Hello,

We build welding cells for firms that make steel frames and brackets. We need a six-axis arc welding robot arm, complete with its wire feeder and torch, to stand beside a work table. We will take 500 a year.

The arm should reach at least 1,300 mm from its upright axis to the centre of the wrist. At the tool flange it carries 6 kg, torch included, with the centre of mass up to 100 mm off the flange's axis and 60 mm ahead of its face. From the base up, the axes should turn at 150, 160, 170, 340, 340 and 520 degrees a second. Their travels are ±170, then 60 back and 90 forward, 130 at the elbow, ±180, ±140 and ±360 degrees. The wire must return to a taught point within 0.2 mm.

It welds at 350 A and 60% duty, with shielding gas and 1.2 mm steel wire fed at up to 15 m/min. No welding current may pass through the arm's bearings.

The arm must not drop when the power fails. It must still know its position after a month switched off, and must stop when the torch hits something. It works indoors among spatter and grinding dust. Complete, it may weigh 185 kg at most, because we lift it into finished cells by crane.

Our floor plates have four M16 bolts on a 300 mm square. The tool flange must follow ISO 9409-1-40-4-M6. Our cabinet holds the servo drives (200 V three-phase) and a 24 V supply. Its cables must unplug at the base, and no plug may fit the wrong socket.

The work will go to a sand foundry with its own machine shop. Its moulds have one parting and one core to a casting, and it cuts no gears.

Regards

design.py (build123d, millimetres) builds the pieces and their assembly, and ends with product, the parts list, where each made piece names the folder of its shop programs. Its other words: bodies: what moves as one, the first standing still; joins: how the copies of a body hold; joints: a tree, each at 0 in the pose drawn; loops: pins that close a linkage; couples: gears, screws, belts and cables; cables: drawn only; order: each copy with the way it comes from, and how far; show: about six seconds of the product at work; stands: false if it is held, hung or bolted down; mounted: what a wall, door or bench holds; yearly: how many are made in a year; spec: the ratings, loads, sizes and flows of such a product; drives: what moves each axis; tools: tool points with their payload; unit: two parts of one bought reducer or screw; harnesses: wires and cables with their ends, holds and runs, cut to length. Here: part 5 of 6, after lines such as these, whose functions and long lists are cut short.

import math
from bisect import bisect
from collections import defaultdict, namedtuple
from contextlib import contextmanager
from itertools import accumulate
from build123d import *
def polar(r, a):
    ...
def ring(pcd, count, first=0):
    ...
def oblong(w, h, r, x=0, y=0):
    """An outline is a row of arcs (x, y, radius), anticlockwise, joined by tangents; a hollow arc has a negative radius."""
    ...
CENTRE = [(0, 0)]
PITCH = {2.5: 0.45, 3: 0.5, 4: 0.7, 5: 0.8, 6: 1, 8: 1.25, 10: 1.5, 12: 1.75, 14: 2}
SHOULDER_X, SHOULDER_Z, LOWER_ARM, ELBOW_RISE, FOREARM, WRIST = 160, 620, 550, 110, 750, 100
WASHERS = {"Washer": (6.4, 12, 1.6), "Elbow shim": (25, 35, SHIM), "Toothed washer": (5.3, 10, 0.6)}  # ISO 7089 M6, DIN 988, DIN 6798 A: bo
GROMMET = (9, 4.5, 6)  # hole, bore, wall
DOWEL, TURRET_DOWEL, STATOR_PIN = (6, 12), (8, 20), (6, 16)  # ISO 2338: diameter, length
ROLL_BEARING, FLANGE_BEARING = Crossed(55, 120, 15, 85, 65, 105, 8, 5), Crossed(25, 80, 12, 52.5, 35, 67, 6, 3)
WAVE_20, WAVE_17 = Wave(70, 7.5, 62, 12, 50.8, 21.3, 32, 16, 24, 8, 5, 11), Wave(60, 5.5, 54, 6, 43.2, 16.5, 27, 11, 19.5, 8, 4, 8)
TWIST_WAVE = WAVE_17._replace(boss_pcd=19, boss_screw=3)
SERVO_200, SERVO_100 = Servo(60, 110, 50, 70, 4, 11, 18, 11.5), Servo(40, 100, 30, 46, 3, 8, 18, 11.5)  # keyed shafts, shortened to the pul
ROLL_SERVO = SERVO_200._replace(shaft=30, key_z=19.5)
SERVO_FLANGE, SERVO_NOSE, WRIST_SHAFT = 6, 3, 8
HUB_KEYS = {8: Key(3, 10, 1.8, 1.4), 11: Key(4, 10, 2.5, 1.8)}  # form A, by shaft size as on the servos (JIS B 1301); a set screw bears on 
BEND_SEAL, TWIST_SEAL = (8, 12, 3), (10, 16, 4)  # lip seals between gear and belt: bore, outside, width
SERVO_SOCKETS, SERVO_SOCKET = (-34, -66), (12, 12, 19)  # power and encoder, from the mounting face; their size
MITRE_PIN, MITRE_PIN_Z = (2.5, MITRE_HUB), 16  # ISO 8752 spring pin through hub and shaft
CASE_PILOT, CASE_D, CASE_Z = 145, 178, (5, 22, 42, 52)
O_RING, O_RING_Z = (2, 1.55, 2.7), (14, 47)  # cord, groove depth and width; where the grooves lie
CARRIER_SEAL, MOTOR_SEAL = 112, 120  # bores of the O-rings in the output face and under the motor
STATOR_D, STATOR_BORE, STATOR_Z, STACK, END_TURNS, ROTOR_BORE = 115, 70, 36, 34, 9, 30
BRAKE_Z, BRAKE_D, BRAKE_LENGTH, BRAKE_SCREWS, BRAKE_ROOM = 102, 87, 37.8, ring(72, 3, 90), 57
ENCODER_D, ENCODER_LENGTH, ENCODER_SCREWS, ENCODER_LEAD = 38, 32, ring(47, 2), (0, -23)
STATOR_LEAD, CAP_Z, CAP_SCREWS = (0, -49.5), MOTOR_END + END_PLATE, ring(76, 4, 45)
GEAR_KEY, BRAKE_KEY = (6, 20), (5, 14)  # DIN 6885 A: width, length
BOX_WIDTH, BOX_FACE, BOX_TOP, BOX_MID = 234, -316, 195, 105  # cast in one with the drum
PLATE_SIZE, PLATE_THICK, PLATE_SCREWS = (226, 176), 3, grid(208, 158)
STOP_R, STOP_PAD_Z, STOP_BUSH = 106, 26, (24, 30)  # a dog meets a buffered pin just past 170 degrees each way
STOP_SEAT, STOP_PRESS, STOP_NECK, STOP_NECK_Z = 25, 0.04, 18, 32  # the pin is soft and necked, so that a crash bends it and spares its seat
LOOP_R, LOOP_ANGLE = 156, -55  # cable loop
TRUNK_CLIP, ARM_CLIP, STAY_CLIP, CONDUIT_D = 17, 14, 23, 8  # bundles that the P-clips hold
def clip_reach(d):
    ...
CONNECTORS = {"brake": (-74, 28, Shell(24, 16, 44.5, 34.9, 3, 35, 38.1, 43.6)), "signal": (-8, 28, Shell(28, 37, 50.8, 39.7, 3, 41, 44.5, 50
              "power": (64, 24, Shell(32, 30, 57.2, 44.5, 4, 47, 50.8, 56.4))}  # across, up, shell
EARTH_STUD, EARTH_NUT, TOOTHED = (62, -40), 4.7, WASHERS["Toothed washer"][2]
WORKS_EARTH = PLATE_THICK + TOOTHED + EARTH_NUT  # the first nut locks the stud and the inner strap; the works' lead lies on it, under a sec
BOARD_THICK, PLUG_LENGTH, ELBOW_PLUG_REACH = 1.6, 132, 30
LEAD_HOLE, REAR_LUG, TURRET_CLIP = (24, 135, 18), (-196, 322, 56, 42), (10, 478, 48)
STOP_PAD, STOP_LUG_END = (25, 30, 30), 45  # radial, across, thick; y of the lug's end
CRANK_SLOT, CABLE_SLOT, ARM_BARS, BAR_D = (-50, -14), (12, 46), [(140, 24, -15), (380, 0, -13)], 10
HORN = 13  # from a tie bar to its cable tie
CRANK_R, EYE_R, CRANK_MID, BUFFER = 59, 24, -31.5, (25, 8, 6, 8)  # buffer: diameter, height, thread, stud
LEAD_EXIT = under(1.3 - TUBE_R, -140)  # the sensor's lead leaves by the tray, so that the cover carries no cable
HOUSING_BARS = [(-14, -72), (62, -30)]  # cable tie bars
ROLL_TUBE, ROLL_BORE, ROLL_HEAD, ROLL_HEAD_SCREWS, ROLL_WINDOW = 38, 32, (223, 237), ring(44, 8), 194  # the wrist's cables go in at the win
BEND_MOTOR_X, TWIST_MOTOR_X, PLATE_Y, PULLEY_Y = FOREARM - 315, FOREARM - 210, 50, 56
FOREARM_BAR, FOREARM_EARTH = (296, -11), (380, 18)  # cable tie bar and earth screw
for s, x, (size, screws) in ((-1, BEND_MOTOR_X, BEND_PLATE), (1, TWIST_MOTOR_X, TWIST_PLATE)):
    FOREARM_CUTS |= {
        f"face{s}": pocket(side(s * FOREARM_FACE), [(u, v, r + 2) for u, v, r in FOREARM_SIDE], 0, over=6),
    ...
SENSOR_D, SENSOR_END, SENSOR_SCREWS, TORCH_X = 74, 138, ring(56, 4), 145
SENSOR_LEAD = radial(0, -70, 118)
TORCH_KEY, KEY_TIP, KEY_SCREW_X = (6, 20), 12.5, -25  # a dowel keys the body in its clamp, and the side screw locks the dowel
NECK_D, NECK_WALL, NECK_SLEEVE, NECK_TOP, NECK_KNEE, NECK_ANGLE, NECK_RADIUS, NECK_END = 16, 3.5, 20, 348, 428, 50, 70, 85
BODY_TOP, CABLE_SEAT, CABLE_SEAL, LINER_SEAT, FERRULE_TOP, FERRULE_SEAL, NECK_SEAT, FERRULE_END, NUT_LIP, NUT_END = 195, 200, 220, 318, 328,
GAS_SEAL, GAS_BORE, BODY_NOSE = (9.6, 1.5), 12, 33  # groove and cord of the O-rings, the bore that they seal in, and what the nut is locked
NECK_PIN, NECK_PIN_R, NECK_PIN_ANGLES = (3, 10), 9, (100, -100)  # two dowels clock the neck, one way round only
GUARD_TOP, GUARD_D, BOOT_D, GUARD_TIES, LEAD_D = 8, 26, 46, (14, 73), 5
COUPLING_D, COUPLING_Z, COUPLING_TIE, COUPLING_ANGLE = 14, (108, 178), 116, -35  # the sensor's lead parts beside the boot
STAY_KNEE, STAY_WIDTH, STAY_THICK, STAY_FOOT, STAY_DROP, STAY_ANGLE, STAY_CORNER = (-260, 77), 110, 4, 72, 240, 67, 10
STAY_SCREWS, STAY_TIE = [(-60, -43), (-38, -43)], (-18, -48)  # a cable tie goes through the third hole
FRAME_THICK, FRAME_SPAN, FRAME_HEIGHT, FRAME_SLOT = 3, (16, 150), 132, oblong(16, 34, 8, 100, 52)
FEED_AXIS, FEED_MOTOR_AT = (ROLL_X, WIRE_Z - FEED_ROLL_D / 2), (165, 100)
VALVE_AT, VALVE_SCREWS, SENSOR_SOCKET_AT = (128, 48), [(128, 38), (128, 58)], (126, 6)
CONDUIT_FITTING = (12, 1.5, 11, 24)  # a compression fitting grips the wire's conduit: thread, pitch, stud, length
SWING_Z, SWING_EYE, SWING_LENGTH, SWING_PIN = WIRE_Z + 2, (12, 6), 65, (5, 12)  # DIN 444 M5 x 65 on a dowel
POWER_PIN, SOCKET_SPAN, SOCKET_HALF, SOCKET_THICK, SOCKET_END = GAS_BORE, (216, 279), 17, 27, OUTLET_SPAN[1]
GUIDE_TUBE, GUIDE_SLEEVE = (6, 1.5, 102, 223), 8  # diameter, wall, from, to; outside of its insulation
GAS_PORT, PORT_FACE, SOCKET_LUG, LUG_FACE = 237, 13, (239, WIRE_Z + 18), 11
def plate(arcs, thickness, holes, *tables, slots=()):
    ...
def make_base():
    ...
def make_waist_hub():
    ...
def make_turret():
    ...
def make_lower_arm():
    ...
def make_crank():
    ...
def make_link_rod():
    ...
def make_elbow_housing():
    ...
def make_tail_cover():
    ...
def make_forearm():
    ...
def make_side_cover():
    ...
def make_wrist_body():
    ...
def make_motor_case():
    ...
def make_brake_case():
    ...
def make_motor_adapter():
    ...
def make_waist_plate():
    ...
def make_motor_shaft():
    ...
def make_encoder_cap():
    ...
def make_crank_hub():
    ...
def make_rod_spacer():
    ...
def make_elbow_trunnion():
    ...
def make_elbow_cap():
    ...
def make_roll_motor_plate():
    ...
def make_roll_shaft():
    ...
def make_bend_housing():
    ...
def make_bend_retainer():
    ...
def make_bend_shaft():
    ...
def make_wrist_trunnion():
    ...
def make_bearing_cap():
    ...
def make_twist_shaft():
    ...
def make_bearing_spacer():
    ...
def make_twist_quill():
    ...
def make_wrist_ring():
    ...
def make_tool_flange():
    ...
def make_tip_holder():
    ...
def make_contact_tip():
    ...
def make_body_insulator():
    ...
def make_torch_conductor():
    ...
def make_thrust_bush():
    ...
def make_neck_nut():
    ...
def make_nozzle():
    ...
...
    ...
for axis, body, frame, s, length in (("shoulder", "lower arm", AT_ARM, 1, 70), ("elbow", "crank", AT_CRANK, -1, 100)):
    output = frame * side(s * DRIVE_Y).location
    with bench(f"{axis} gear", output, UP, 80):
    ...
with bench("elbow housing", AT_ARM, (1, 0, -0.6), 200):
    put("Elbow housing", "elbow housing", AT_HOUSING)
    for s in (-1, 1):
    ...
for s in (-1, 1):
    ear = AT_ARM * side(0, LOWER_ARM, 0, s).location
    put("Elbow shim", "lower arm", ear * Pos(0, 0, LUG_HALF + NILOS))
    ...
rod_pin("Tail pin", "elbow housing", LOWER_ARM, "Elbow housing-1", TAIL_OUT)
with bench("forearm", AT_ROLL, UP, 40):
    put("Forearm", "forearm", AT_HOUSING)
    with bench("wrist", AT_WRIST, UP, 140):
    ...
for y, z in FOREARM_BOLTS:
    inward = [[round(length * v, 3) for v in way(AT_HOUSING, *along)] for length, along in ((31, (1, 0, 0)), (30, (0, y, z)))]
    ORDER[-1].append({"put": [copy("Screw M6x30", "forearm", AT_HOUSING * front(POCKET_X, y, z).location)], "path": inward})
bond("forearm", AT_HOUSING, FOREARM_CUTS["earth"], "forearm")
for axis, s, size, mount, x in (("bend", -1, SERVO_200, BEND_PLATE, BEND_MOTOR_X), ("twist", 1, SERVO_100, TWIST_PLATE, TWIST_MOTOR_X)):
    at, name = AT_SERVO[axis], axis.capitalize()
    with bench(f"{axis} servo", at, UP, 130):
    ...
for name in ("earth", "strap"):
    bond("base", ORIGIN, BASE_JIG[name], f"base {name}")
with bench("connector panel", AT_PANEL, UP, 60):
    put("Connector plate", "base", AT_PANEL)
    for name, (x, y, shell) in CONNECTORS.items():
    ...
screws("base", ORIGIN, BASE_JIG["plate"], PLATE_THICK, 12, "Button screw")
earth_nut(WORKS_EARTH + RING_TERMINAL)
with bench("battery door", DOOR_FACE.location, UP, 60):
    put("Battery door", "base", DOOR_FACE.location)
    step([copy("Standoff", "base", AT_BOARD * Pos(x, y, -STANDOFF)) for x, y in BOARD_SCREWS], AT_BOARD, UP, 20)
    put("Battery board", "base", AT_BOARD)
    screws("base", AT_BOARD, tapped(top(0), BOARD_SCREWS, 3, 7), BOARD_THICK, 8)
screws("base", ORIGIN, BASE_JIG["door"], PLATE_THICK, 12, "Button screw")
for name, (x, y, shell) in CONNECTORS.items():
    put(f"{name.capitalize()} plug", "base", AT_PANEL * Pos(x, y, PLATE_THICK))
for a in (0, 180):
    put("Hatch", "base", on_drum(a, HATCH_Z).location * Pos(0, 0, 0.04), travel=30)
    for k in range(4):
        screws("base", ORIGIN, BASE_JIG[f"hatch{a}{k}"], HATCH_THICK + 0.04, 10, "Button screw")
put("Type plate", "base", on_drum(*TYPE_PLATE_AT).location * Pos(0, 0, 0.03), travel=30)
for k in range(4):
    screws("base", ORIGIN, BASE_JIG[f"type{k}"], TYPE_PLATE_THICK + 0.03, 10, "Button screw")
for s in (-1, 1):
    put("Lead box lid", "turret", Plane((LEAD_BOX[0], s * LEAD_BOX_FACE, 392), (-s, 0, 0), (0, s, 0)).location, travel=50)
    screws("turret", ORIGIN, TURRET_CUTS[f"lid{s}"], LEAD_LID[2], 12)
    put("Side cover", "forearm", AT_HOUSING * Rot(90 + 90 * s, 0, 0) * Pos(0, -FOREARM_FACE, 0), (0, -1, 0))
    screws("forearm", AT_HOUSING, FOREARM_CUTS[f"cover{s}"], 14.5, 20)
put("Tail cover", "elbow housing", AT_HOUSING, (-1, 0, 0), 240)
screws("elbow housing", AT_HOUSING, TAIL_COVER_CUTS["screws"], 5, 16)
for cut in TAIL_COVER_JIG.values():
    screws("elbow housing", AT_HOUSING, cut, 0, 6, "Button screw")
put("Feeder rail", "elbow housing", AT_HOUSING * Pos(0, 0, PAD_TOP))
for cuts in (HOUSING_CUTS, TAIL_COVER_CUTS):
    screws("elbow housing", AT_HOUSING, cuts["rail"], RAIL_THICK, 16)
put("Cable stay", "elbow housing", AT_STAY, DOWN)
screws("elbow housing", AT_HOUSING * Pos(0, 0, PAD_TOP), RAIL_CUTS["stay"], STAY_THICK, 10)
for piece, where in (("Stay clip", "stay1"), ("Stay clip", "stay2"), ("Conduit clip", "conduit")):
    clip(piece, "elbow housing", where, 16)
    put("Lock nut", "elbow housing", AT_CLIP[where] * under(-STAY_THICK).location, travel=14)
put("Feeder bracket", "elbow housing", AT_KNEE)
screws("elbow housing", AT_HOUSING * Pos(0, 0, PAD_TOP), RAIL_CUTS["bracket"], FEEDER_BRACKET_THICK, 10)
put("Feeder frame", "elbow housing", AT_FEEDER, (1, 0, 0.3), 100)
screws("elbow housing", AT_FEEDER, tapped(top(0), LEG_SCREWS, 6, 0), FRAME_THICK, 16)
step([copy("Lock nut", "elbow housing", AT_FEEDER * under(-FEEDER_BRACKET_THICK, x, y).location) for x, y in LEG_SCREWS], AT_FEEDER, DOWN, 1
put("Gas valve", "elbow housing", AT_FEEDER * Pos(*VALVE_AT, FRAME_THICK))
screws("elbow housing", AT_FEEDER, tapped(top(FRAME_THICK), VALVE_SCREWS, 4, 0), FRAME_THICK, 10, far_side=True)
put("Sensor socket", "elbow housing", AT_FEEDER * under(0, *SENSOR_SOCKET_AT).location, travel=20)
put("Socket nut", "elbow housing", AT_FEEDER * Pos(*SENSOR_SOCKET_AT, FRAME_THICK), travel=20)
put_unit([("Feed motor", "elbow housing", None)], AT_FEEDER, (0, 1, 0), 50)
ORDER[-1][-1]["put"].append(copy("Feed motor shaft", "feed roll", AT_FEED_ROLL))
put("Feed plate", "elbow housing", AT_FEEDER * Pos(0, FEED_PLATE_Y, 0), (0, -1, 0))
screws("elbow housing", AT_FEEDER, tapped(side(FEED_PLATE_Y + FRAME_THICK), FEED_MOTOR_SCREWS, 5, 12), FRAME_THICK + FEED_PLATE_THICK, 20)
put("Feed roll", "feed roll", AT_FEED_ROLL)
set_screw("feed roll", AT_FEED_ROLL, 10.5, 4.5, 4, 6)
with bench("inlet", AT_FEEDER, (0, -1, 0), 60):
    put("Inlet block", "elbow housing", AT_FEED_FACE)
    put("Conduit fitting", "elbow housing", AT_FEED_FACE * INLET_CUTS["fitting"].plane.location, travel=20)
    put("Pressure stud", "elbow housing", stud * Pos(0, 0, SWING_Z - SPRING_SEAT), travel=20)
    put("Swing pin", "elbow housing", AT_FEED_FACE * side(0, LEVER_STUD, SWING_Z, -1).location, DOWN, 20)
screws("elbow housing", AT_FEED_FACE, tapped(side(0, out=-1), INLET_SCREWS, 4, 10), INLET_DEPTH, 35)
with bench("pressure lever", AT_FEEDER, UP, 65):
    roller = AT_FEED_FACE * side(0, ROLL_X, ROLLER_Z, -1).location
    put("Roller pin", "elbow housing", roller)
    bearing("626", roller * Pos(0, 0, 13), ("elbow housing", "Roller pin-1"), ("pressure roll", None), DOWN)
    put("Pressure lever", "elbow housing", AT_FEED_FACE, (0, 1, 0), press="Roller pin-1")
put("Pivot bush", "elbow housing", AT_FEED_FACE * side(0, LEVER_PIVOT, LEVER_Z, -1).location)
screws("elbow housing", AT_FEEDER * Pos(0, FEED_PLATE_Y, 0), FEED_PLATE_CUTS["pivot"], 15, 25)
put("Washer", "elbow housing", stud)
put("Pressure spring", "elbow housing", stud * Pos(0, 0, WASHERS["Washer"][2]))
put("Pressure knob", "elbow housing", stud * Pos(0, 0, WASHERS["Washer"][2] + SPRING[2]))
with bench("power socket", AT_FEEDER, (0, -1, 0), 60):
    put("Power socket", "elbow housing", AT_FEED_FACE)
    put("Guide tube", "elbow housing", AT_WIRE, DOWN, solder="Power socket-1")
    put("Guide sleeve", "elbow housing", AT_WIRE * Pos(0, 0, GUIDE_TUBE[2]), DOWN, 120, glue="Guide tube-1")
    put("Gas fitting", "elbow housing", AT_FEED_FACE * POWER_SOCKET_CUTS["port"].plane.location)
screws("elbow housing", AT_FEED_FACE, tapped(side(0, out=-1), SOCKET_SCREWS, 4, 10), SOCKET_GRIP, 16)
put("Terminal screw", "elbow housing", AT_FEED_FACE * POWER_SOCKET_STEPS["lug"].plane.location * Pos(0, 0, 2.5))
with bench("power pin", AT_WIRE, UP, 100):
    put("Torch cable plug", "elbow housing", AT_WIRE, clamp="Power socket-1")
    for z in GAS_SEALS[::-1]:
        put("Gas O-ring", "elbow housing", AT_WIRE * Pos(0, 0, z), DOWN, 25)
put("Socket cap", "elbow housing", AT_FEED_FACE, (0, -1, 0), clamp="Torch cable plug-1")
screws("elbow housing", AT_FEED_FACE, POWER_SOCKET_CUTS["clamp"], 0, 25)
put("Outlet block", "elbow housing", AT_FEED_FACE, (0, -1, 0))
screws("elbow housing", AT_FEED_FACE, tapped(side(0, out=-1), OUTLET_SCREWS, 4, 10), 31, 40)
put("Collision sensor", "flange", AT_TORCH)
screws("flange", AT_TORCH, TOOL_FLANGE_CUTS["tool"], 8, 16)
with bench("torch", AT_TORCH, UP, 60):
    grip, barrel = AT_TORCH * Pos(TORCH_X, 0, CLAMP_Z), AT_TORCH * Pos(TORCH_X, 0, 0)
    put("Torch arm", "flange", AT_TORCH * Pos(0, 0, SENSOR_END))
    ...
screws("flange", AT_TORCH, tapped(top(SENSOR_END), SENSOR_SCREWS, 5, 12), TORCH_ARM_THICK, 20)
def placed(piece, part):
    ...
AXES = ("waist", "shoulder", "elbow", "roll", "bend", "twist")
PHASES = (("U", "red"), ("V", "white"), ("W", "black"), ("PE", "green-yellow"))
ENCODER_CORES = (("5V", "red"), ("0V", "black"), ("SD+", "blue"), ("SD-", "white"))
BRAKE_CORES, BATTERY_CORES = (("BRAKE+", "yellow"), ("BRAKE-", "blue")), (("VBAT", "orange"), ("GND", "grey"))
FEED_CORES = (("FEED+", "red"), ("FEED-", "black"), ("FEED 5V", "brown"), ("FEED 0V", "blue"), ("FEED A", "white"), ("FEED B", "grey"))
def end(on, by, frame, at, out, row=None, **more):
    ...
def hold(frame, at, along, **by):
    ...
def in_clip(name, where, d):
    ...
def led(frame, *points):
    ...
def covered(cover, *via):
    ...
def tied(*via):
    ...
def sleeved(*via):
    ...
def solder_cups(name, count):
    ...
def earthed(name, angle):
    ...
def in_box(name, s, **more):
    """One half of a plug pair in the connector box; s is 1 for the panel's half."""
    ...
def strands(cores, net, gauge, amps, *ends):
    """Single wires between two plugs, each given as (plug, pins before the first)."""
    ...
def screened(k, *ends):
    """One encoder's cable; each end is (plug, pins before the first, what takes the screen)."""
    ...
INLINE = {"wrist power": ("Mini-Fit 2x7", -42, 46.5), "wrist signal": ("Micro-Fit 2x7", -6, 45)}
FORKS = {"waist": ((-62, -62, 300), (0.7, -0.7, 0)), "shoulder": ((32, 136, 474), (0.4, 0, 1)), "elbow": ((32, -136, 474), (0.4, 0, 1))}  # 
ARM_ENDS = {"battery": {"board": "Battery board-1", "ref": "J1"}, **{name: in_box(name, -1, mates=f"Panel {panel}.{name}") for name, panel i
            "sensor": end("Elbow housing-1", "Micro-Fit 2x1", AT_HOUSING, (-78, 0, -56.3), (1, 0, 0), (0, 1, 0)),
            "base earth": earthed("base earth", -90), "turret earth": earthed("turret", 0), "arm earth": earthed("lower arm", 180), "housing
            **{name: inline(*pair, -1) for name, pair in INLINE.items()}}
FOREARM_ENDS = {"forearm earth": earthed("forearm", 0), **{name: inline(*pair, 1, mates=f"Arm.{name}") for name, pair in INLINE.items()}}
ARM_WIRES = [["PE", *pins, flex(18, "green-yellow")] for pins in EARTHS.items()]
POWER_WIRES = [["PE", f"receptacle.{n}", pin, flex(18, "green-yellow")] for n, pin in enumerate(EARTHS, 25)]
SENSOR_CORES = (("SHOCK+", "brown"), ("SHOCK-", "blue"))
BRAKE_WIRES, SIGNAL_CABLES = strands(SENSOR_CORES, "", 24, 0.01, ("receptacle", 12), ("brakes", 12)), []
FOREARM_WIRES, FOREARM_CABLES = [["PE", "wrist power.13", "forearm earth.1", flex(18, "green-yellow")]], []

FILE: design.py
def sensor_cable(plug, first, to):
    return {"kind": "2x0.14 robot cable", "d": 3.5, "from": plug, "to": to, "cores": [[net, str(first + n), str(n), colour, 0.01] for n, (net, colour) in enumerate(SENSOR_CORES, 1)]}


ARM_CABLES = [sensor_cable("brakes", 12, "sensor")]
for k, axis in enumerate(AXES):
    name, net, encoder, gauge, amps = axis.capitalize(), f"J{k + 1} ", f"{axis} encoder", *((18, 4.6) if axis in AT_MOTOR else (22, 1.6))
    phases, brake, signal = ("main motors" if axis in AT_MOTOR else "wrist motors", 4 * (k % 3)), ("brakes", 2 * k), ("encoders", 7 * k, 7 * k + 7)
    POWER_WIRES += strands(PHASES, net, gauge, amps, ("receptacle", 4 * k), phases)
    BRAKE_WIRES += strands(BRAKE_CORES, net, 24, 0.85, ("receptacle", 2 * k), brake)
    SIGNAL_CABLES.append(screened(k, ("receptacle", 6 * k, f"shell{k + 1}"), signal))
    if axis in AT_MOTOR:
        for plug, piece, by in ((axis, "Motor", "M17 7"), (encoder, "Encoder", "M12 8")):
            ARM_ENDS[plug] = end(f"{piece} socket-{k + 1}", by, PLACES[f"{piece} plug"][k], (ELBOW_PLUG_REACH, 0, 27), (1, 0, 0), drawn=f"{piece} plug-{k + 1}", keyed="label")
        motor, sensing = (f"{axis} fork", 0), (encoder, 0, 7)
        ARM_CABLES.append({"kind": "6x0.75 robot cable 600 V", "d": 7.6, "from": motor[0], "to": axis,  # the plug's gland seals on the jacket, which is stripped where the trunk flexes
                           "cores": [[net * (line != "PE") + line, str(n), str(n), colour, 0.85 if n > 4 else amps * (line != "PE")] for n, (line, colour) in enumerate(PHASES + BRAKE_CORES, 1)]})
    else:
        servo, s = (SERVO_100, 1) if axis == "twist" else (SERVO_200, -1)
        for plug, by, z in zip((axis, encoder), ("Mini-Fit 2x3", "Micro-Fit 2x4"), SERVO_SOCKETS):
            (ARM_ENDS if axis == "roll" else FOREARM_ENDS)[plug] = end(
                f"{name} servo-1", by, PLACES[f"{name} servo"][0], (s * SERVO_SOCKET[0] / 2, (servo.square + SERVO_SOCKET[1]) / 2, z), (s, 0, 0), UP, keyed="label")
        motor, sensing = (axis, 0), (encoder, 0, 7)
    if k > 3:
        pair, signal_pair = ("wrist power", 6 * (k - 4)), ("wrist signal", 7 * (k - 4), 7 * (k - 3))
        FOREARM_WIRES += strands(PHASES, net, gauge, amps, pair, motor) + strands(BRAKE_CORES, net, 24, 0.85, (pair[0], pair[1] + 4), (axis, 4))
        FOREARM_CABLES.append(screened(k, signal_pair, sensing))
        motor, sensing = pair, signal_pair
    ARM_WIRES += strands(PHASES, net, gauge, amps, phases, motor) + strands(BRAKE_CORES, net, 24, 0.85, brake, (motor[0], motor[1] + 4))
    ARM_WIRES += strands(BATTERY_CORES, "", 26, 0.001, ("battery", 2 * k), ("encoders", 7 * k + 4))
    ARM_CABLES.append(screened(k, signal, sensing))

WAIST_LOOP = [(*polar(LOOP_R, a), z) for a, z in ((-30, 37), (-5, 40), (22, 72), (36, 160), (22, 250), (-5, 283), *((a, 286) for a in range(-30, -130, -25)))]
ROLL_COIL = [(72 + 4.5 * k, *polar(38, 45 * k - 20)) for k in range(17)]
for fitting in (*ARM_ENDS.values(), *FOREARM_ENDS.values()):  # both harnesses go in early, are led on as each link is added, and are joined when their unit comes
    fitting["after"] = "Circlip-2" if fitting.get("on") == "Elbow housing-1" else fitting.get("drawn") or fitting.get("on") or fitting["board"]
ARM_ENDS |= {f"{axis} fork": hold(ORIGIN, *where, by="strip", body="turret") for axis, where in FORKS.items()}
ARM_HARNESS = {
    "name": "Arm", "after": "Trunk clip-1", "ends": ARM_ENDS, "wires": ARM_WIRES, "cables": ARM_CABLES,
    "holds": {"box": hold(ORIGIN, (-5, -195, 90), (0.35, 0.85, -0.4)),
              "floor": in_clip("Trunk clip-1", "base", TRUNK_CLIP), "hub": in_clip("Trunk clip-2", "hub", TRUNK_CLIP), "deck": in_clip("Trunk clip-3", "deck", TRUNK_CLIP),
              "cheek": in_clip("Arm clip-1", "turret", ARM_CLIP),
              "well": hold(ORIGIN, (-104, 0, 305), UP),
              **{f"arm{k}": hold(AT_ARM, (x + HORN, y, z + 10), (1, 0, 0), tie="Lower arm-1", after="@lower arm") for k, (x, y, z) in enumerate(ARM_BARS, 1)},
              "lug": hold(AT_HOUSING, (HOUSING_BARS[0][0] + 11, 0, HOUSING_BARS[0][1] - HORN), UP, tie="Elbow housing-1", after="@elbow housing")},

    "runs": [*(tied(name, length, *led(ORIGIN, *via), "box") for name, length, via in (
                 ("main motors", 250, [(82, -266, 160), (20, -250, 160), (-18, -230, 118)]), ("wrist motors", 225, [(82, -226, 152), (20, -228, 150), (-16, -222, 114)]),
                 ("brakes", 150, [(4, -290, 46), (-14, -244, 84)]), ("battery", 260, [(-66, -250, 100), (-62, -205, 128), (-36, -235, 112)]),
                 ("encoders", 175, [(58, -240, 50), (50, -236, 88), (2, -226, 102)]))),
             ["box", 130, "base earth"], tied("box", 140, "floor"),
             sleeved("floor", 890, *led(ORIGIN, *WAIST_LOOP), "hub"),
             tied("hub", 166, *led(ORIGIN, (-142, -55, 268), (-122, -14, 264)), "well"), covered("sleeve", "well", 50, "deck"), ["deck", 95, *led(ORIGIN, (-92, 18, 402)), "turret earth"],
             covered("sleeve", "well", 85, *led(ORIGIN, (-88, -24, 322)), "waist fork"), ["waist fork", 265, *led(ORIGIN, (10, -98, 255), (40, -90, 190), (60, -70, 165)), "waist"],
             ["waist fork", 210, *led(ORIGIN, (20, -80, 312), (70, -50, 320)), "waist encoder"],
             *(covered("conduit 10", "deck", 340, *led(ORIGIN, (-62, s * 8, 412), (12, s * 60, 384), (24, s * 114, 388), (24, s * LEAD_HOLE[1], 434)), f"{axis} fork") for axis, s in (("shoulder", 1), ("elbow", -1))),
             ["elbow fork", 165, *led(ORIGIN, (62, -146, 518), (100, -185, 535)), "elbow"], sleeved("elbow fork", 180, *led(ORIGIN, (62, -152, 506), (104, -215, 502)), "elbow encoder"),
             ["shoulder fork", 246, *led(ORIGIN, (80, 142, 505), (185, 172, 528)), "shoulder"], sleeved("shoulder fork", 262, *led(ORIGIN, (80, 146, 502), (192, 200, 498)), "shoulder encoder"),
             covered("sleeve", "deck", 200, "cheek"), covered("sleeve", "cheek", 392, *led(AT_ARM, (14, 26, 105), (60, 24, 20)), "arm1"), tied("arm1", 246, "arm2"), ["arm1", 70, "arm earth"], sleeved("arm2", 220, "lug"),
             *(tied("lug", 195, *led(AT_HOUSING, (-14, -6, -54), *((x, *polar(51, a)) for a in (225, 180, 140))), name) for name, (_, x, _) in INLINE.items()),
             ["lug", 105, *led(AT_HOUSING, (-14, -6, -54), (-22, -34, -36)), "housing earth"],
             *(tied("lug", length, *led(AT_HOUSING, (-40, 0, -50), (-80, -10, -48), (x, -48, -10)), name) for name, x, length in (("roll", -104, 230), ("roll encoder", -128, 245))),
             ["lug", 95, *led(AT_HOUSING, (-14, 0, -56), (-40, 4, -50)), "sensor"]]}

SENSOR_HARNESS = {
    "name": "Sensor", "after": "Circlip-2",
    "ends": {"arm": end("Elbow housing-1", "Micro-Fit 2x1", AT_HOUSING, (-78, 0, -56.3), (-1, 0, 0), (0, 1, 0), mates="Arm.sensor", fitted_in_place=True),
             "socket": end("Sensor socket-1", "solder", AT_FEEDER, (*SENSOR_SOCKET_AT, 10), UP, (0, 1, 0), pitch=4, after="Sensor socket-1")},
    "holds": {"tray": hold(AT_HOUSING * LEAD_EXIT.location, (0, 0, -2.5), UP, by="Strain relief-1"),
              "stay": hold(AT_STAY, (STAY_TIE[0], -STAY_WIDTH / 2 - 2.2, -STAY_THICK / 2), (-1, 0, 0), tie="Cable stay-1", after="Cable stay-1")},
    "runs": [["arm", 80, *led(AT_HOUSING, (-122, 0, -38)), "tray", 305, *led(AT_HOUSING, (-175, 0, -106), (-240, 6, -54), (-274, 15, 56)), "stay", 282, *led(AT_HOUSING, (-120, 6, 180)), "socket"]],
    "cables": [sensor_cable("arm", 0, "socket")]}


def pigtail(name, cups, tails, **conductors):
    """A receptacle's leads, soldered on the bench; they are long enough to be plugged in before the panel is offered up."""
    return {"name": f"Panel {name}", "after": "@connector panel", "ends": {"receptacle": solder_cups(name, cups), **{plug: in_box(plug, 1, mates=f"Arm.{plug}") for plug in tails}},
            "runs": [tied("receptacle", length, *led(ORIGIN, *via), plug) for plug, (length, *via) in tails.items()], **conductors}


PIGTAILS = [pigtail("power", 29, {"main motors": (165, (64, -266, 112), (66, -270, 64), (88, -272, 52)), "wrist motors": (195, (72, -252, 122), (72, -220, 66), (90, -222, 54))}, wires=POWER_WIRES),
            pigtail("brake", 14, {"brakes": (165, (-78, -268, 110), (-76, -288, 48))}, wires=BRAKE_WIRES),
            pigtail("signal", 36, {"encoders": (195, (-22, -258, 128), (-62, -245, 98), (-66, -240, 52))}, cables=SIGNAL_CABLES)]

FOREARM_HARNESS = {
    "name": "Forearm", "after": "Roll shaft-1", "ends": FOREARM_ENDS, "wires": FOREARM_WIRES, "cables": FOREARM_CABLES,
    "holds": {"tube": hold(AT_HOUSING, (HOUSING_BARS[1][0], 8, HOUSING_BARS[1][1] - 10), (1, 0.5, 0), tie="Elbow housing-1", after="Elbow housing-1"),
              "shaft": hold(AT_HOUSING, (ROLL_WINDOW - 36, 0, ROLL_TUBE / 2 + 5), (1, -0.6, 0), tie="Roll shaft-1"),
              "forearm": hold(AT_HOUSING, (FOREARM_BAR[0] + HORN, 0, FOREARM_BAR[1] + 10), (1, 0, 0), tie="Forearm-1", after="Forearm-1")},
    "runs": [*(tied(name, length, *led(AT_HOUSING, *((x, *polar(51, a)) for a in (40, 0, -45)), (0, 10, -50), (26, 0, -46)), "tube") for (name, (_, x, _)), length in zip(INLINE.items(), (240, 215))),
             sleeved("tube", 565, *led(AT_HOUSING, *ROLL_COIL), "shaft"), sleeved("shaft", 165, *led(AT_HOUSING, (ROLL_WINDOW, -4, 17), (235, 0, 0)), "forearm"),
             ["forearm", 165, *led(AT_HOUSING, (380, 20, 30), (408, 50, 36), (404, 59, 26)), "forearm earth"],
             *(tied("forearm", 140, *led(AT_HOUSING, (380, y, 34)), name) for name, y in (("bend", -15), ("bend encoder", 15))),
             *(tied("forearm", 255, *led(AT_HOUSING, (380, 0, 40), (465, y, 48)), name) for name, y in (("twist", 5), ("twist encoder", -5)))]}

LOOM_END = point(AT_STAY * Rot(0, -STAY_ANGLE, 0), STAY_DROP + 40, 0, -17.5)
FEEDER_HARNESS = {
    "name": "Feeder", "after": "Terminal screw-1",
    "ends": {"source": {"by": "open", "body": "elbow housing", "at": LOOM_END, "out": UP},
             "motor": end("Feed motor-1", "M17 6", AT_FEEDER, (FEED_MOTOR_AT[0] - 31, 3, FEED_MOTOR_AT[1]), (-1, 0, 0)),
             "coil": end("Gas valve-1", "spade 4.8", AT_FEEDER, (VALVE_AT[0] - 14, VALVE_AT[1], 40), (-1, 0, 0), (0, 1, 0), pitch=10),
             "gas": end("Gas valve-1", "fitting", AT_FEEDER, (VALVE_AT[0] - 22, VALVE_AT[1], FRAME_THICK + 11), (-1, 0, 0)),
             "weld": end("Terminal screw-1", "ring M8", AT_FEED_FACE, (SOCKET_LUG[0], -LUG_FACE, SOCKET_LUG[1]), (-1, 0, 0), (0, -1, 0))},
    "holds": {"upper": in_clip("Stay clip-1", "stay1", STAY_CLIP), "lower": in_clip("Stay clip-2", "stay2", STAY_CLIP)},
    "runs": [{"via": ["source", 80, "lower", 161, "upper"], "cover": "grey spiral"}, *(["upper", length, name] for name, length in (("motor", 265), ("coil", 300), ("gas", 320))),
             ["upper", 510, *led(AT_FEEDER, (20, 30, 190), (105, -58, 192), (155, -90, 150), (195, -92, 138)), "weld"]],
    "cables": [{"kind": "6x0.5 screened cable", "d": 7, "from": "source", "to": "motor", "cores": [[net, str(n), str(n), colour, 3 if n < 3 else 0.1] for n, (net, colour) in enumerate(FEED_CORES, 1)]},
               {"kind": "2x0.5 cable", "d": 5, "from": "source", "to": "coil", "cores": [["GAS+", "7", "1", "brown", 0.2], ["GAS-", "8", "2", "blue", 0.2]]},
               {"kind": "black PU hose 6x4", "d": 6, "from": "source", "to": "gas"},
               {"kind": "welding cable", "d": 14.3, "from": "source", "to": "weld"}]}  # 50 mm2, for 350 A at 60% duty

WIRE_END = point(AT_CLIP["conduit"], clip_reach(CONDUIT_D), -50, CONDUIT_D / 2 + 2.5)  # the wire's conduit sweeps from its fitting to a clip on the stay, which carries its weight, and joins the loom
WIRE_HARNESS = {
    "name": "Wire",
    "ends": {"inlet": end("Conduit fitting-1", "fitting", PLACES["Conduit fitting"][0], (0, 0, CONDUIT_FITTING[3]), UP),
             "drum": {"by": "open", "body": "elbow housing", "at": WIRE_END, "out": way(AT_CLIP["conduit"], 0, 1, 0)}},
    "holds": {"stay": in_clip("Conduit clip-1", "conduit", CONDUIT_D)},
    "runs": [["inlet", 365, "stay", 50, "drum"]], "cables": [{"kind": "red wire conduit hose", "d": CONDUIT_D, "from": "drum", "to": "inlet"}]}

GAS_HARNESS = {
    "name": "Gas", "after": "Terminal screw-1",
    "ends": {"valve": end("Gas valve-1", "fitting", AT_FEEDER, (VALVE_AT[0] + 22, VALVE_AT[1], FRAME_THICK + 11), (1, 0, 0)),
             "socket": end("Gas fitting-1", "fitting", PLACES["Gas fitting"][0], (0, 0, 16), UP)},
    "runs": [["valve", 245, *led(AT_FEEDER, (215, 10, 20), (235, -75, 40)), "socket"]],
    "cables": [{"kind": "black PU hose 6x4", "d": 6, "from": "valve", "to": "socket"}]}

HARNESSES = [ARM_HARNESS, FOREARM_HARNESS, SENSOR_HARNESS, *PIGTAILS, FEEDER_HARNESS, WIRE_HARNESS, GAS_HARNESS]
for k, (axis, at) in enumerate(AT_MOTOR.items(), 1):  # each unit's leads are threaded to the motor's sockets and soldered there; the screen reaches the case by the socket's shell, and the encoder's frame by pin 7
    net, cups = f"J{k} ", dict(enumerate(ring(10, 7), 1))
    for unit, socket, pins, size, amps, cores, run, far in (
            ("stator", "power", (1, 2, 3), "AWG18", 4.6, PHASES[:3], [78, *led(at, (-3, -66, 117), (*STATOR_LEAD, 104), (*STATOR_LEAD, 90))],
             end(f"Stator-{k}", "lead", at, (0, -53, STATOR_Z + STACK), UP, (1, 0, 0), pitch=1.8)),
            ("earth", "power", (4,), "AWG18", 0, PHASES[3:], [52, *led(at, (0, -60, 120))], earthed(f"{axis} motor", 90)),
            ("brake", "power", (5, 6), "AWG24", 0.85, BRAKE_CORES, [52], end(f"Brake body-{k}", "lead", at, (0, -BRAKE_D / 2, BRAKE_Z + 27), (0, -1, 0), (1, 0, 0), pitch=1.5)),
            ("encoder", "encoder", range(1, 8), "AWG28", 0.1, (*ENCODER_CORES, *BATTERY_CORES, ("SCREEN", "green")), [110, *led(at, (0, -62, 139), (0, -40, 142.5), (0, -29, 141.4), (*ENCODER_LEAD, CAP_Z))],
             end(f"Encoder body-{k}", "JST SH 7", at, (*ENCODER_LEAD, CAP_Z + 22), DOWN, (1, 0, 0)))):
        frame, piece = at * AT_SOCKET[socket], "Motor" if socket == "power" else "Encoder"
        HARNESSES.append({
            "name": f"{axis.capitalize()} {unit}", "after": f"Encoder socket-{k}",
            "ends": {"socket": end(f"{piece} socket-{k}", "solder", frame, (0, 0, -8), DOWN, pins={str(n): point(frame, *cups[n], -8) for n in pins}, fitted_in_place=True), unit: far},
            "runs": [["socket", *run, unit]],
            "wires": [[net * (n < 5 and line != "PE") + line, f"socket.{pin}", f"{unit}.{n}", f"{size} PTFE {colour}", amps] for n, (pin, (line, colour)) in enumerate(zip(pins, cores), 1)]})
for name, (x, y, shell) in CONNECTORS.items():
    HARNESSES.append({
        "name": f"Controller {name}",
        "ends": {"plug": end(f"{name.capitalize()} plug-1", "mould", AT_PANEL, (x, y, PLATE_THICK + PLUG_LENGTH), UP), "cabinet": {"by": "open", "at": [x, BOX_FACE - PLUG_LENGTH - 90, 12], "out": UP}},
        "runs": [["plug", 171, "cabinet"]], "cables": [{"kind": f"ready-made {name} cable", "d": shell.size // 2 + 3, "from": "plug", "to": "cabinet"}]})
HARNESSES.append({
    "name": "Earth strap",
    "after": "Earth screw-1",
    "ends": {"stud": end("Earth screw-1", "ring M5", AT_PANEL, (*EARTH_STUD, -TOOTHED), (-1, 0, -0.35), DOWN), "base": earthed("base strap", -60)},
    "runs": [["stud", 310, *led(ORIGIN, (18, -292, 80), (26, -286, 164), (74, -246, 174), (80, -208, 138)), "base"]], "wires": [["PE", "stud.1", "base.1", "4 mm2 green-yellow"]]})
HARNESSES.append({
    "name": "Earth",
    "after": "Earth nut-2",
    "ends": {"stud": end("Earth screw-1", "ring M5", AT_PANEL, (*EARTH_STUD, WORKS_EARTH), (0, -1, 0), UP), "works": {"by": "open", "at": [EARTH_STUD[0] + 40, BOX_FACE - 140, 4], "out": (0, 1, 0)}},
    "runs": [["stud", 170, "works"]], "wires": [["PE", "stud.1", "works.1", "4 mm2 green-yellow"]]})

# The feeder's loom and the wire's conduit down to the floor; the coaxial torch cable with wire liner, current and gas; the collision sensor's lead, which is tied along it.
CONDUIT_BOW = [("elbow housing", (-410, -95, 1490), (1, 0, -0.2)), ("elbow housing", (20, -76, 1410), (1, 0.08, -0.03)), ("elbow housing", (340, -38, 1442), (1, 0.18, 0.03))]
CONDUITS = [
    {"d": 23, "finish": "#8c8272 plastic", "through": [["elbow housing", LOOM_END, DOWN], ["base", (LOOM_END[0] + 2, 116, 0), DOWN]]},
    {"d": CONDUIT_D, "finish": "red plastic", "through": [["elbow housing", WIRE_END, way(AT_CLIP["conduit"], 0, -1, 0)], *(["base", (LOOM_END[0] - 14, y, z), DOWN] for y, z in ((84, 420), (107, 0)))]},
    {"d": 22, "finish": "#55585e plastic", "through": [["elbow housing", point(AT_WIRE, 0, 0, 326), way(AT_WIRE, *UP)], *CONDUIT_BOW,
                                                       ["flange", point(AT_TORCH, TORCH_X - 36, 4, -58), way(AT_TORCH, 0.8, -0.1, 0.6)], ["flange", point(AT_TORCH, TORCH_X, 0, 8), way(AT_TORCH, *UP)]]},
    {"d": LEAD_D, "finish": "black rubber", "through": [
        ["elbow housing", point(AT_FEEDER, *SENSOR_SOCKET_AT, -14), way(AT_FEEDER, *DOWN)], ["elbow housing", (-290, -80, 1445), (1, 0, 0.3)],
        *([body, (x, y + 14, z), along] for body, (x, y, z), along in CONDUIT_BOW[1:]),
        ["flange", point(AT_TORCH, TORCH_X - 27, -6, -68), way(AT_TORCH, 0.8, -0.1, 0.6)],
        *(["flange", point(AT_COUPLING, (GUARD_D + LEAD_D) / 2, 0, z), way(AT_TORCH, *UP)] for z in (GUARD_TIES[0] - 4, GUARD_TIES[1] + 2)),
        ["flange", point(AT_COUPLING, (BOOT_D + COUPLING_D) / 2, 0, COUPLING_Z[0]), way(AT_TORCH, *UP)]]},
    {"d": LEAD_D, "finish": "black rubber", "through": [
        ["flange", point(AT_COUPLING, (BOOT_D + COUPLING_D) / 2, 0, COUPLING_Z[1]), way(AT_TORCH, *UP)], ["flange", point(AT_TORCH, TORCH_X - 15, -48, 196), way(AT_TORCH, -1, -0.4, -0.3)],
        ["flange", point(AT_TORCH * SENSOR_LEAD.location, 0, 0, 44), way(AT_TORCH * SENSOR_LEAD.location, *DOWN)]]}]


if __name__ == "__main__":
    assembly = Compound(children=[
        *placed("Base", make_base()),  # Base
        *placed("Waist nipple", make_fitting(10, 11, 11, 5)),  # Waist nipple
        *placed("Stop pin", make_stop_pin()),  # Stop pin
        *placed("Stop bush", make_washer(STOP_NECK + 0.1, *STOP_BUSH)),  # Stop bush
        *placed("Trunk clip", make_p_clip(TRUNK_CLIP)),  # Trunk clip
        *placed("Screw M6x12", make_screw(6, 12)),  # Screw M6x12
        *placed("Reducer case", make_reducer_case()),  # Reducer case
        *placed("Reducer carrier", make_reducer_carrier()),  # Reducer carrier
        *placed("Carrier O-ring", make_o_ring(CARRIER_SEAL)),  # Carrier O-ring
        *placed("O-ring", make_o_ring(CASE_PILOT - 2 * O_RING[1])),  # O-ring
        *placed("Waist plate", make_waist_plate()),  # Waist plate
        *placed("Screw M8x35", make_screw(8, 35)),  # Screw M8x35
        *placed("Stop dog", make_stop_dog()),  # Stop dog
        *placed("Screw M10x20", make_screw(10, 20)),  # Screw M10x20
        *placed("Screw M8x10", make_screw(8, 10)),  # Screw M8x10
        *placed("Screw M14x70", make_screw(14, 70)),  # Screw M14x70
        *placed("Dust ring", make_dust_ring()),  # Dust ring
        *placed("Button screw M8x20", make_button_screw(8, 20)),  # Button screw M8x20
        *placed("Waist hub", make_waist_hub()),  # Waist hub
        *placed("Turret dowel", make_pin(*TURRET_DOWEL)),  # Turret dowel
        *placed("Screw M8x30", make_screw(8, 30)),  # Screw M8x30
        *placed("Motor O-ring", make_o_ring(MOTOR_SEAL)),  # Motor O-ring
        *placed("Motor case", make_motor_case()),  # Motor case
        *placed("Stator", make_stator()),  # Stator
        *placed("End winding", make_end_winding()),  # End winding
        *placed("Stator pin", make_pin(*STATOR_PIN)),  # Stator pin
        *placed("Name plate", make_name_plate()),  # Name plate
        *placed("Motor shaft", make_motor_shaft()),  # Motor shaft
        *placed("Magnet rotor", make_rotor()),  # Magnet rotor
        *placed("Bearing 6205 inner", make_bearing_ring("6205", True)),  # Bearing 6205 inner
        *placed("Bearing 6205 outer", make_bearing_ring("6205", False)),  # Bearing 6205 outer
        *placed("Bearing 6203 inner", make_bearing_ring("6203", True)),  # Bearing 6203 inner
        *placed("Bearing 6203 outer", make_bearing_ring("6203", False)),  # Bearing 6203 outer
        *placed("Wave washer", make_wave_washer()),  # Wave washer
        *placed("Brake case", make_brake_case()),  # Brake case
        *placed("Toothed washer", make_toothed_washer()),  # Toothed washer
        *placed("Screw M5x10", make_screw(5, 10)),  # Screw M5x10
        *placed("Shaft seal", make_shaft_seal()),  # Shaft seal
        *placed("Brake key", make_key(*BRAKE_KEY)),  # Brake key
        *placed("Brake body", make_brake_body()),  # Brake body
        *placed("Brake disc", make_brake_disc()),  # Brake disc
        *placed("Screw M4x45", make_screw(4, 45)),  # Screw M4x45
        *placed("Motor socket", make_panel_socket(16, 22, 8, 17)),  # Motor socket
        *placed("Encoder socket", make_panel_socket(16, 20, 8, 12)),  # Encoder socket
        *placed("Motor end plate", make_motor_end_plate()),  # Motor end plate
        *placed("Grommet", make_grommet(*GROMMET)),  # Grommet
        *placed("Screw M6x70", make_screw(6, 70)),  # Screw M6x70
        *placed("Encoder body", make_encoder_body()),  # Encoder body
        *placed("Encoder disc", make_encoder_disc()),  # Encoder disc
        *placed("Set screw M3x4", make_set_screw(3, 4)),  # Set screw M3x4
        *placed("Screw M3x8", make_screw(3, 8)),  # Screw M3x8
        *placed("Encoder cap", make_encoder_cap()),  # Encoder cap
        *placed("Screw M4x10", make_screw(4, 10)),  # Screw M4x10
        *placed("Gear key", make_key(*GEAR_KEY)),  # Gear key
        *placed("Input gear", make_input_gear()),  # Input gear
        *placed("Screw M5x50", make_screw(5, 50)),  # Screw M5x50
        *placed("Screw M8x25", make_screw(8, 25)),  # Screw M8x25

        *placed("Motor plug", make_elbow_plug(17)),  # Motor plug
        *placed("Encoder plug", make_elbow_plug(12)),  # Encoder plug
        *placed("Turret", make_turret()),  # Turret
        *placed("Screw M10x45", make_screw(10, 45)),  # Screw M10x45
        *placed("Well lid", make_well_lid()),  # Well lid
        *placed("Button screw M5x12", make_button_screw(5, 12)),  # Button screw M5x12
        *placed("Arm clip", make_p_clip(ARM_CLIP)),  # Arm clip
        *placed("Button screw M4x6", make_button_screw(4, 6)),  # Button screw M4x6
        *placed("Stop pad", plate(oblong(*STOP_PAD[:2], 2), STOP_PAD[2], [])),  # Stop pad
        *placed("Lower arm", make_lower_arm()),  # Lower arm
        *placed("Link buffer", make_buffer(*BUFFER)),  # Link buffer
        *placed("Button screw M10x12", make_button_screw(10, 12)),  # Button screw M10x12
        *placed("Set screw M8x8", make_set_screw(8, 8)),  # Set screw M8x8
        *placed("Link rod", make_link_rod()),  # Link rod
        *placed("Needle cage", make_needle_ring(True)),  # Needle cage
        *placed("Needle cup", make_needle_ring(False)),  # Needle cup
        *placed("Crank", make_crank()),  # Crank
        *placed("O-ring 9x1", make_o_ring(9, 1)),  # O-ring 9x1
        *placed("Rod spacer", make_rod_spacer()),  # Rod spacer
        *placed("Rod pin", make_rod_pin()),  # Rod pin
        *placed("Circlip", make_circlip()),  # Circlip
        *placed("Crank hub", make_crank_hub()),  # Crank hub
        *placed("Bearing 6824 inner", make_bearing_ring("6824", True)),  # Bearing 6824 inner
        *placed("Bearing 6824 outer", make_bearing_ring("6824", False)),  # Bearing 6824 outer
        *placed("Motor adapter", make_motor_adapter()),  # Motor adapter
        *placed("Screw M8x60", make_screw(8, 60)),  # Screw M8x60
        *placed("Grease nipple", make_fitting(6, 7, 11, 5)),  # Grease nipple
        *placed("Lead grommet", make_grommet(LEAD_HOLE[2], 13, 6)),  # Lead grommet
        *placed("Screw M14x100", make_screw(14, 100)),  # Screw M14x100
        *placed("Elbow housing", make_elbow_housing()),  # Elbow housing
        *placed("Bearing 32005 inner", make_taper_ring("32005", True)),  # Bearing 32005 inner
        *placed("Bearing 32005 outer", make_taper_ring("32005", False)),  # Bearing 32005 outer
        *placed("Sealing ring", make_sealing_ring()),  # Sealing ring
        *placed("Strain relief", make_grommet(GROMMET[0], 3.5, GROMMET[2])),  # Strain relief
        *placed("Set screw M6x6", make_set_screw(6, 6)),  # Set screw M6x6
        *placed("Roll shaft", make_roll_shaft()),  # Roll shaft
        *placed("Bearing 6807 inner", make_bearing_ring("6807", True)),  # Bearing 6807 inner
        *placed("Bearing 6807 outer", make_bearing_ring("6807", False)),  # Bearing 6807 outer
        *placed("Roll flexspline", make_flexspline(WAVE_20)),  # Roll flexspline
        *placed("Screw M5x12", make_screw(5, 12)),  # Screw M5x12
        *placed("O-ring 55x1", make_o_ring(55, 1)),  # O-ring 55x1
        *placed("Roll circular spline", make_circular_spline(WAVE_20)),  # Roll circular spline
        *placed("Roll motor plate", make_roll_motor_plate()),  # Roll motor plate
        *placed("Set screw M4x6", make_set_screw(4, 6)),  # Set screw M4x6
        *placed("Screw M3x20", make_screw(3, 20)),  # Screw M3x20
        *placed("O-ring 51x1", make_o_ring(51, 1)),  # O-ring 51x1
        *placed("Roll servo", make_servo_body(ROLL_SERVO)),  # Roll servo
        *placed("Roll servo shaft", make_servo_shaft(ROLL_SERVO)),  # Roll servo shaft
        *placed("Key 4x10", make_key(*HUB_KEYS[11][:2])),  # Key 4x10
        *placed("Roll wave generator", make_wave_generator(WAVE_20)),  # Roll wave generator
        *placed("Screw M4x12", make_screw(4, 12)),  # Screw M4x12
        *placed("Roll bearing outer", make_crossed_outer(ROLL_BEARING)),  # Roll bearing outer
        *placed("Roll bearing inner", make_crossed_inner(ROLL_BEARING, True)),  # Roll bearing inner
        *placed("Screw M5x20", make_screw(5, 20)),  # Screw M5x20
        *placed("Roll flange", make_roll_flange()),  # Roll flange
        *placed("Screw M5x30", make_screw(5, 30)),  # Screw M5x30
        *placed("Dowel", make_pin(*DOWEL)),  # Dowel
        *placed("Elbow shim", make_washer(*WASHERS["Elbow shim"])),  # Elbow shim
        *placed("Elbow trunnion", make_elbow_trunnion()),  # Elbow trunnion
        *placed("Screw M5x16", make_screw(5, 16)),  # Screw M5x16
        *placed("Elbow cap", make_elbow_cap()),  # Elbow cap
        *placed("Button screw M3x10", make_button_screw(3, 10)),  # Button screw M3x10
        *placed("Tail pin", make_tail_pin()),  # Tail pin
        *placed("Forearm", make_forearm()),  # Forearm
        *placed("Wrist body", make_wrist_body()),  # Wrist body
        *placed("Bearing 6810 inner", make_bearing_ring("6810", True)),  # Bearing 6810 inner
        *placed("Bearing 6810 outer", make_bearing_ring("6810", False)),  # Bearing 6810 outer
        *placed("Bearing 685 inner", make_bearing_ring("685", True)),  # Bearing 685 inner
        *placed("Bearing 685 outer", make_bearing_ring("685", False)),  # Bearing 685 outer
        *placed("Twist shaft", make_twist_shaft()),  # Twist shaft
        *placed("Bearing 688 inner", make_bearing_ring("688", True)),  # Bearing 688 inner
        *placed("Bearing 688 outer", make_bearing_ring("688", False)),  # Bearing 688 outer
        *placed("Bearing spacer", make_bearing_spacer()),  # Bearing spacer
        *placed("Twist quill", make_twist_quill()),  # Twist quill
        *placed("Mitre gear", make_mitre_gear()),  # Mitre gear
        *placed("Spring pin", make_spring_pin(*MITRE_PIN)),  # Spring pin
        *placed("Key 3x10", make_key(*HUB_KEYS[8][:2])),  # Key 3x10
        *placed("Twist wave generator", make_wave_generator(WAVE_17)),  # Twist wave generator
        *placed("Twist circular spline", make_circular_spline(WAVE_17)),  # Twist circular spline
        *placed("O-ring 61x1", make_o_ring(61, 1)),  # O-ring 61x1
        *placed("Tool flange", make_tool_flange()),  # Tool flange
        *placed("Flange bearing outer", make_crossed_outer(FLANGE_BEARING)),  # Flange bearing outer
        *placed("Flange bearing inner", make_crossed_inner(FLANGE_BEARING, False)),  # Flange bearing inner
        *placed("Screw M3x16", make_screw(3, 16)),  # Screw M3x16
        *placed("Twist flexspline", make_flexspline(TWIST_WAVE)),  # Twist flexspline
        *placed("Screw M3x10", make_screw(3, 10)),  # Screw M3x10
        *placed("O-ring 58x1", make_o_ring(58, 1)),  # O-ring 58x1
        *placed("Wrist ring", make_wrist_ring()),  # Wrist ring
        *placed("Screw M3x30", make_screw(3, 30)),  # Screw M3x30
        *placed("Bend housing", make_bend_housing()),  # Bend housing
        *placed("Bend flexspline", make_flexspline(WAVE_17)),  # Bend flexspline
        *placed("O-ring 47x1", make_o_ring(47, 1)),  # O-ring 47x1
        *placed("Bend circular spline", make_circular_spline(WAVE_17)),  # Bend circular spline
        *placed("Bend shaft", make_bend_shaft()),  # Bend shaft
        *placed("Bend wave generator", make_wave_generator(WAVE_17)),  # Bend wave generator
        *placed("Bend retainer", make_bend_retainer()),  # Bend retainer
        *placed("Bend seal", make_lip_seal(*BEND_SEAL)),  # Bend seal
        *placed("Pulley", make_pulley(WRIST_SHAFT)),  # Pulley
        *placed("Set screw M3x6", make_set_screw(3, 6)),  # Set screw M3x6
        *placed("O-ring 31x1", make_o_ring(31, 1)),  # O-ring 31x1
        *placed("Wrist trunnion", make_wrist_trunnion()),  # Wrist trunnion
        *placed("Twist seal", make_lip_seal(*TWIST_SEAL)),  # Twist seal
        *placed("Screw M4x20", make_screw(4, 20)),  # Screw M4x20
        *placed("Wrist shim", make_wrist_shim()),  # Wrist shim
        *placed("Bearing cap", make_bearing_cap()),  # Bearing cap
        *placed("Screw M6x30", make_screw(6, 30)),  # Screw M6x30
        *placed("Bend motor plate", make_bend_motor_plate()),  # Bend motor plate
        *placed("Bend servo", make_servo_body(SERVO_200)),  # Bend servo
        *placed("Bend servo shaft", make_servo_shaft(SERVO_200)),  # Bend servo shaft
        *placed("Motor pulley", make_pulley(SERVO_200.shaft_d)),  # Motor pulley
        *placed("Set screw M3x5", make_set_screw(3, 5)),  # Set screw M3x5
        *placed("Bend belt", make_belt(FOREARM - BEND_MOTOR_X)),  # Bend belt
        *placed("Twist motor plate", make_twist_motor_plate()),  # Twist motor plate
        *placed("Twist servo", make_servo_body(SERVO_100)),  # Twist servo
        *placed("Twist servo shaft", make_servo_shaft(SERVO_100)),  # Twist servo shaft
        *placed("Twist belt", make_belt(FOREARM - TWIST_MOTOR_X)),  # Twist belt
        *placed("Connector plate", make_connector_plate()),  # Connector plate
        *placed("Brake receptacle", make_receptacle(CONNECTORS["brake"][2])),  # Brake receptacle
        *placed("Screw M3x6", make_screw(3, 6)),  # Screw M3x6
        *placed("Signal receptacle", make_receptacle(CONNECTORS["signal"][2])),  # Signal receptacle
        *placed("Power receptacle", make_receptacle(CONNECTORS["power"][2])),  # Power receptacle
        *placed("Screw M4x6", make_screw(4, 6)),  # Screw M4x6
        *placed("Earth screw", make_screw(5, 20)),  # Earth screw
        *placed("Earth nut", make_nut(5, 8, EARTH_NUT)),  # Earth nut
        *placed("Battery door", make_battery_door()),  # Battery door
        *placed("Standoff", make_standoff()),  # Standoff
        *placed("Battery board", make_battery_board()),  # Battery board
        *placed("Brake plug", make_plug(CONNECTORS["brake"][2])),  # Brake plug
        *placed("Signal plug", make_plug(CONNECTORS["signal"][2])),  # Signal plug
        *placed("Power plug", make_plug(CONNECTORS["power"][2])),  # Power plug
        *placed("Hatch", make_hatch()),  # Hatch
        *placed("Button screw M5x10", make_button_screw(5, 10)),  # Button screw M5x10
        *placed("Type plate", make_type_plate()),  # Type plate
        *placed("Lead box lid", make_lead_box_lid()),  # Lead box lid
        *placed("Side cover", make_side_cover()),  # Side cover
        *placed("Tail cover", make_tail_cover()),  # Tail cover
        *placed("Feeder rail", make_feeder_rail()),  # Feeder rail
        *placed("Screw M6x16", make_screw(6, 16)),  # Screw M6x16
        *placed("Cable stay", make_cable_stay()),  # Cable stay
        *placed("Screw M6x10", make_screw(6, 10)),  # Screw M6x10
        *placed("Stay clip", make_p_clip(STAY_CLIP)),  # Stay clip
        *placed("Lock nut", make_lock_nut()),  # Lock nut
        *placed("Conduit clip", make_p_clip(CONDUIT_D)),  # Conduit clip
        *placed("Feeder bracket", make_feeder_bracket()),  # Feeder bracket
        *placed("Feeder frame", make_feeder_frame()),  # Feeder frame
        *placed("Gas valve", make_gas_valve()),  # Gas valve
        *placed("Sensor socket", make_panel_socket(12, 20, 10, 14)),  # Sensor socket
        *placed("Socket nut", make_nut(12, 17, 3)),  # Socket nut
        *placed("Feed motor", make_feed_motor()),  # Feed motor
        *placed("Feed motor shaft", make_feed_shaft()),  # Feed motor shaft
        *placed("Feed plate", make_feed_plate()),  # Feed plate
        *placed("Feed roll", make_feed_roll()),  # Feed roll
        *placed("Inlet block", make_inlet_block()),  # Inlet block
        *placed("Conduit fitting", make_conduit_fitting()),  # Conduit fitting
        *placed("Pressure stud", make_swing_bolt()),  # Pressure stud
        *placed("Swing pin", make_pin(*SWING_PIN)),  # Swing pin
        *placed("Screw M4x35", make_screw(4, 35)),  # Screw M4x35
        *placed("Roller pin", make_roller_pin()),  # Roller pin
        *placed("Bearing 626 inner", make_bearing_ring("626", True)),  # Bearing 626 inner
        *placed("Bearing 626 outer", make_bearing_ring("626", False)),  # Bearing 626 outer
        *placed("Pressure lever", make_pressure_lever()),  # Pressure lever
        *placed("Pivot bush", make_pivot_bush()),  # Pivot bush
        *placed("Screw M5x25", make_screw(5, 25)),  # Screw M5x25
        *placed("Washer", make_washer(*WASHERS["Washer"])),  # Washer
        *placed("Pressure spring", make_pressure_spring()),  # Pressure spring
        *placed("Pressure knob", make_pressure_knob()),  # Pressure knob
        *placed("Power socket", make_power_socket()),  # Power socket
        *placed("Guide tube", make_guide_tube()),  # Guide tube
        *placed("Guide sleeve", make_washer(GUIDE_TUBE[0] + 0.1, GUIDE_SLEEVE, SOCKET_SPAN[0] - GUIDE_TUBE[2])),  # Guide sleeve
        *placed("Gas fitting", make_fitting(8, 11, 16, 7)),  # Gas fitting
        *placed("Screw M4x16", make_screw(4, 16)),  # Screw M4x16
        *placed("Terminal screw", make_screw(8, 12)),  # Terminal screw
        *placed("Torch cable plug", make_torch_plug()),  # Torch cable plug
        *placed("Gas O-ring", make_o_ring(*GAS_SEAL)),  # Gas O-ring
        *placed("Socket cap", make_socket_cap()),  # Socket cap
        *placed("Screw M6x25", make_screw(6, 25)),  # Screw M6x25
        *placed("Outlet block", make_outlet_block()),  # Outlet block
        *placed("Screw M4x40", make_screw(4, 40)),  # Screw M4x40
        *placed("Collision sensor", make_collision_sensor()),  # Collision sensor
        *placed("Torch arm", make_torch_arm()),  # Torch arm
        *placed("Torch bracket", make_torch_bracket()),  # Torch bracket
        *placed("Torch clamp", make_torch_clamp()),  # Torch clamp
        *placed("Torch key", make_pin(*TORCH_KEY)),  # Torch key
        *placed("Set screw M5x25", make_set_screw(5, 25)),  # Set screw M5x25
        *placed("Torch body", make_torch_body()),  # Torch body
        *placed("Body insulator", make_body_insulator()),  # Body insulator
        *placed("Torch conductor", make_torch_conductor()),  # Torch conductor
        *placed("Clamp cap", make_clamp_cap()),  # Clamp cap
        *placed("Torch cable boot", make_torch_boot()),  # Torch cable boot
        *placed("Torch neck", make_torch_neck()),  # Torch neck
        *placed("Neck ferrule", make_neck_ferrule()),  # Neck ferrule
        *placed("Tip holder", make_tip_holder()),  # Tip holder
        *placed("Thrust bush", make_thrust_bush()),  # Thrust bush
        *placed("Neck nut", make_neck_nut()),  # Neck nut
        *placed("Neck sleeve", along_neck(NECK_D, NECK_SLEEVE, NUT_END + 1, -NECK_END)),  # Neck sleeve
        *placed("Neck pin", make_pin(*NECK_PIN)),  # Neck pin
        *placed("Neck liner", make_neck_liner()),  # Neck liner
        *placed("Set screw M5x5", make_set_screw(5, 5)),  # Set screw M5x5
        *placed("Contact tip", make_contact_tip()),  # Contact tip
        *placed("Nozzle bush", make_nozzle_bush()),  # Nozzle bush
        *placed("Gas diffuser", make_gas_diffuser()),  # Gas diffuser
        *placed("Nozzle", make_nozzle()),  # Nozzle
        *placed("Lead coupling", make_lead_coupling()),  # Lead coupling
        *placed("Coupling tie", make_cable_tie(BOOT_D, COUPLING_D)),  # Coupling tie
        *placed("Guard tie", make_cable_tie(GUARD_D, LEAD_D)),  # Guard tie
    ])


CREAM, BLUE, GREY, BLACK = "#dedccb paint", "#4f7f9f paint", "#6b6f76 paint", "#26282b paint"
CAST, BAR, SHEET = "aluminium A356", "aluminium 6061-T6", "steel DC01"  # the foundry heat treats the castings to T6, which is not listed as a step
MADE = {
    (CAST, BLUE): ["Base"],
    (CAST, CREAM): ["Turret", "Lower arm", "Link rod", "Elbow housing", "Tail cover", "Forearm", "Side cover", "Wrist body"],
    (CAST, GREY): ["Motor case", "Brake case"],
    (CAST, "aluminium"): ["Waist hub"],
    ("ductile iron", GREY): ["Crank"],
    (BAR, "aluminium"): ["Waist plate", "Roll motor plate", "Bend retainer", "Wrist trunnion", "Bearing cap", "Twist quill", "Torch arm", "Torch clamp", "Clamp cap", "Pressure lever"],
    (BAR, "#9a9894 paint"): ["Motor adapter"],
    (BAR, GREY): ["Motor end plate", "Encoder cap", "Elbow cap"],
    (BAR, CREAM): ["Roll flange"],
    ("steel C45", "steel"): ["Motor shaft", "Crank hub", "Elbow trunnion", "Bend housing", "Bend shaft", "Twist shaft", "Bearing spacer", "Roller pin"],
    ("structural steel S355", "steel"): ["Stop pin"],
    ("alloy steel 42CrMo4", "blackened steel"): ["Stop dog", "Roll shaft", "Tool flange", "Feed roll"],
    ("case-hardening steel 16MnCr5", "ground steel"): ["Rod pin", "Tail pin"],
    ("phosphor bronze", "bronze"): ["Rod spacer"],
    ("aluminium 7075-T6", "aluminium"): ["Wrist ring"],
    ("stainless steel 304", "stainless steel"): ["Wrist shim"],
    (SHEET, BLUE): ["Hatch", "Connector plate", "Battery door"],
    (SHEET, BLACK): ["Well lid"],
    (SHEET, CREAM): ["Lead box lid"],
    ("structural steel S355", CREAM): ["Feeder frame"],
    (SHEET, "zinc steel"): ["Bend motor plate", "Twist motor plate"],
    ("mild steel S235", BLACK): ["Dust ring"],
    ("structural steel S355", BLACK): ["Feeder rail", "Feeder bracket", "Cable stay"],
    ("aluminium 5052-H32", "aluminium"): ["Type plate", "Name plate"],
    (BAR, "#8a5a45 paint"): ["Torch bracket"],
    ("phenolic laminate", "#8a5a45 plastic"): ["Body insulator"],
    ("phenolic laminate", "#3a3b3e plastic"): ["Feed plate", "Outlet block", "Thrust bush"],
    ("acetal (POM)", "#2b2f35 plastic"): ["Inlet block", "Pressure knob"],
    ("brass C360", "brass"): ["Power socket", "Socket cap", "Torch conductor", "Neck ferrule", "Tip holder", "Pivot bush"],
    (BAR, "nickel"): ["Torch body", "Neck nut"],
    ("brass C260", "brass"): ["Guide tube"],
    ("copper", "copper"): ["Torch neck", "Contact tip"],
    ("copper", "nickel"): ["Nozzle"],
    ("spring steel", "steel"): ["Pressure spring"],
    ("FR4", "green"): ["Battery board"]}


def thread(d, start, end, male=False, pitch=0):
    return {"male": male, "d": d, "pitch": pitch or PITCH[d], "from": list(start), "to": list(end)}


def axial(d, start, end, at=CENTRE, **kind):
    return [thread(d, (x, y, start), (x, y, end), **kind) for x, y in at]


def over_key(bore, z, outside):
    return [thread(3, (bore / 2 + HUB_KEYS[bore].in_hub, 0, z), (outside, 0, z))]


def bought(name, material, finish, grams, threads=(), **more):
    return {"bought": name, "material": material, "finish": finish, "grams": grams, **({"threads": list(threads)} if threads else {}), **more}


REDUCER = "cycloidal reducer, two-stage, size 40, 121 to 1, 412 N m, with main bearings and output seal"  # a stock rating, its flanges sized to the cheeks
STATOR = "frameless AC servo motor 115 x 34, 200 V, 750 W, 3.6 N m, 3500 rpm at most"
BRAKE = "spring-applied holding brake 6 N m, 24 V, bore 14, 87 x 36.3, on a 1.5 friction plate"
ENCODER = "absolute multi-turn encoder 38 mm, bore 8, 5 V, battery backed"
FEED_MOTOR = "wire feed gear motor 24 V 65 W, 180 rpm, 3.4 N m, with encoder and insulated shaft"
NEEDLES = "drawn cup needle roller bearing HK2524-2RS, sealed both sides, 25 x 32 x 24, static 33 kN"
PIECES = {name: {"folder": name.lower().replace(" ", "_"), "material": material, "finish": finish} for (material, finish), names in MADE.items() for name in names}
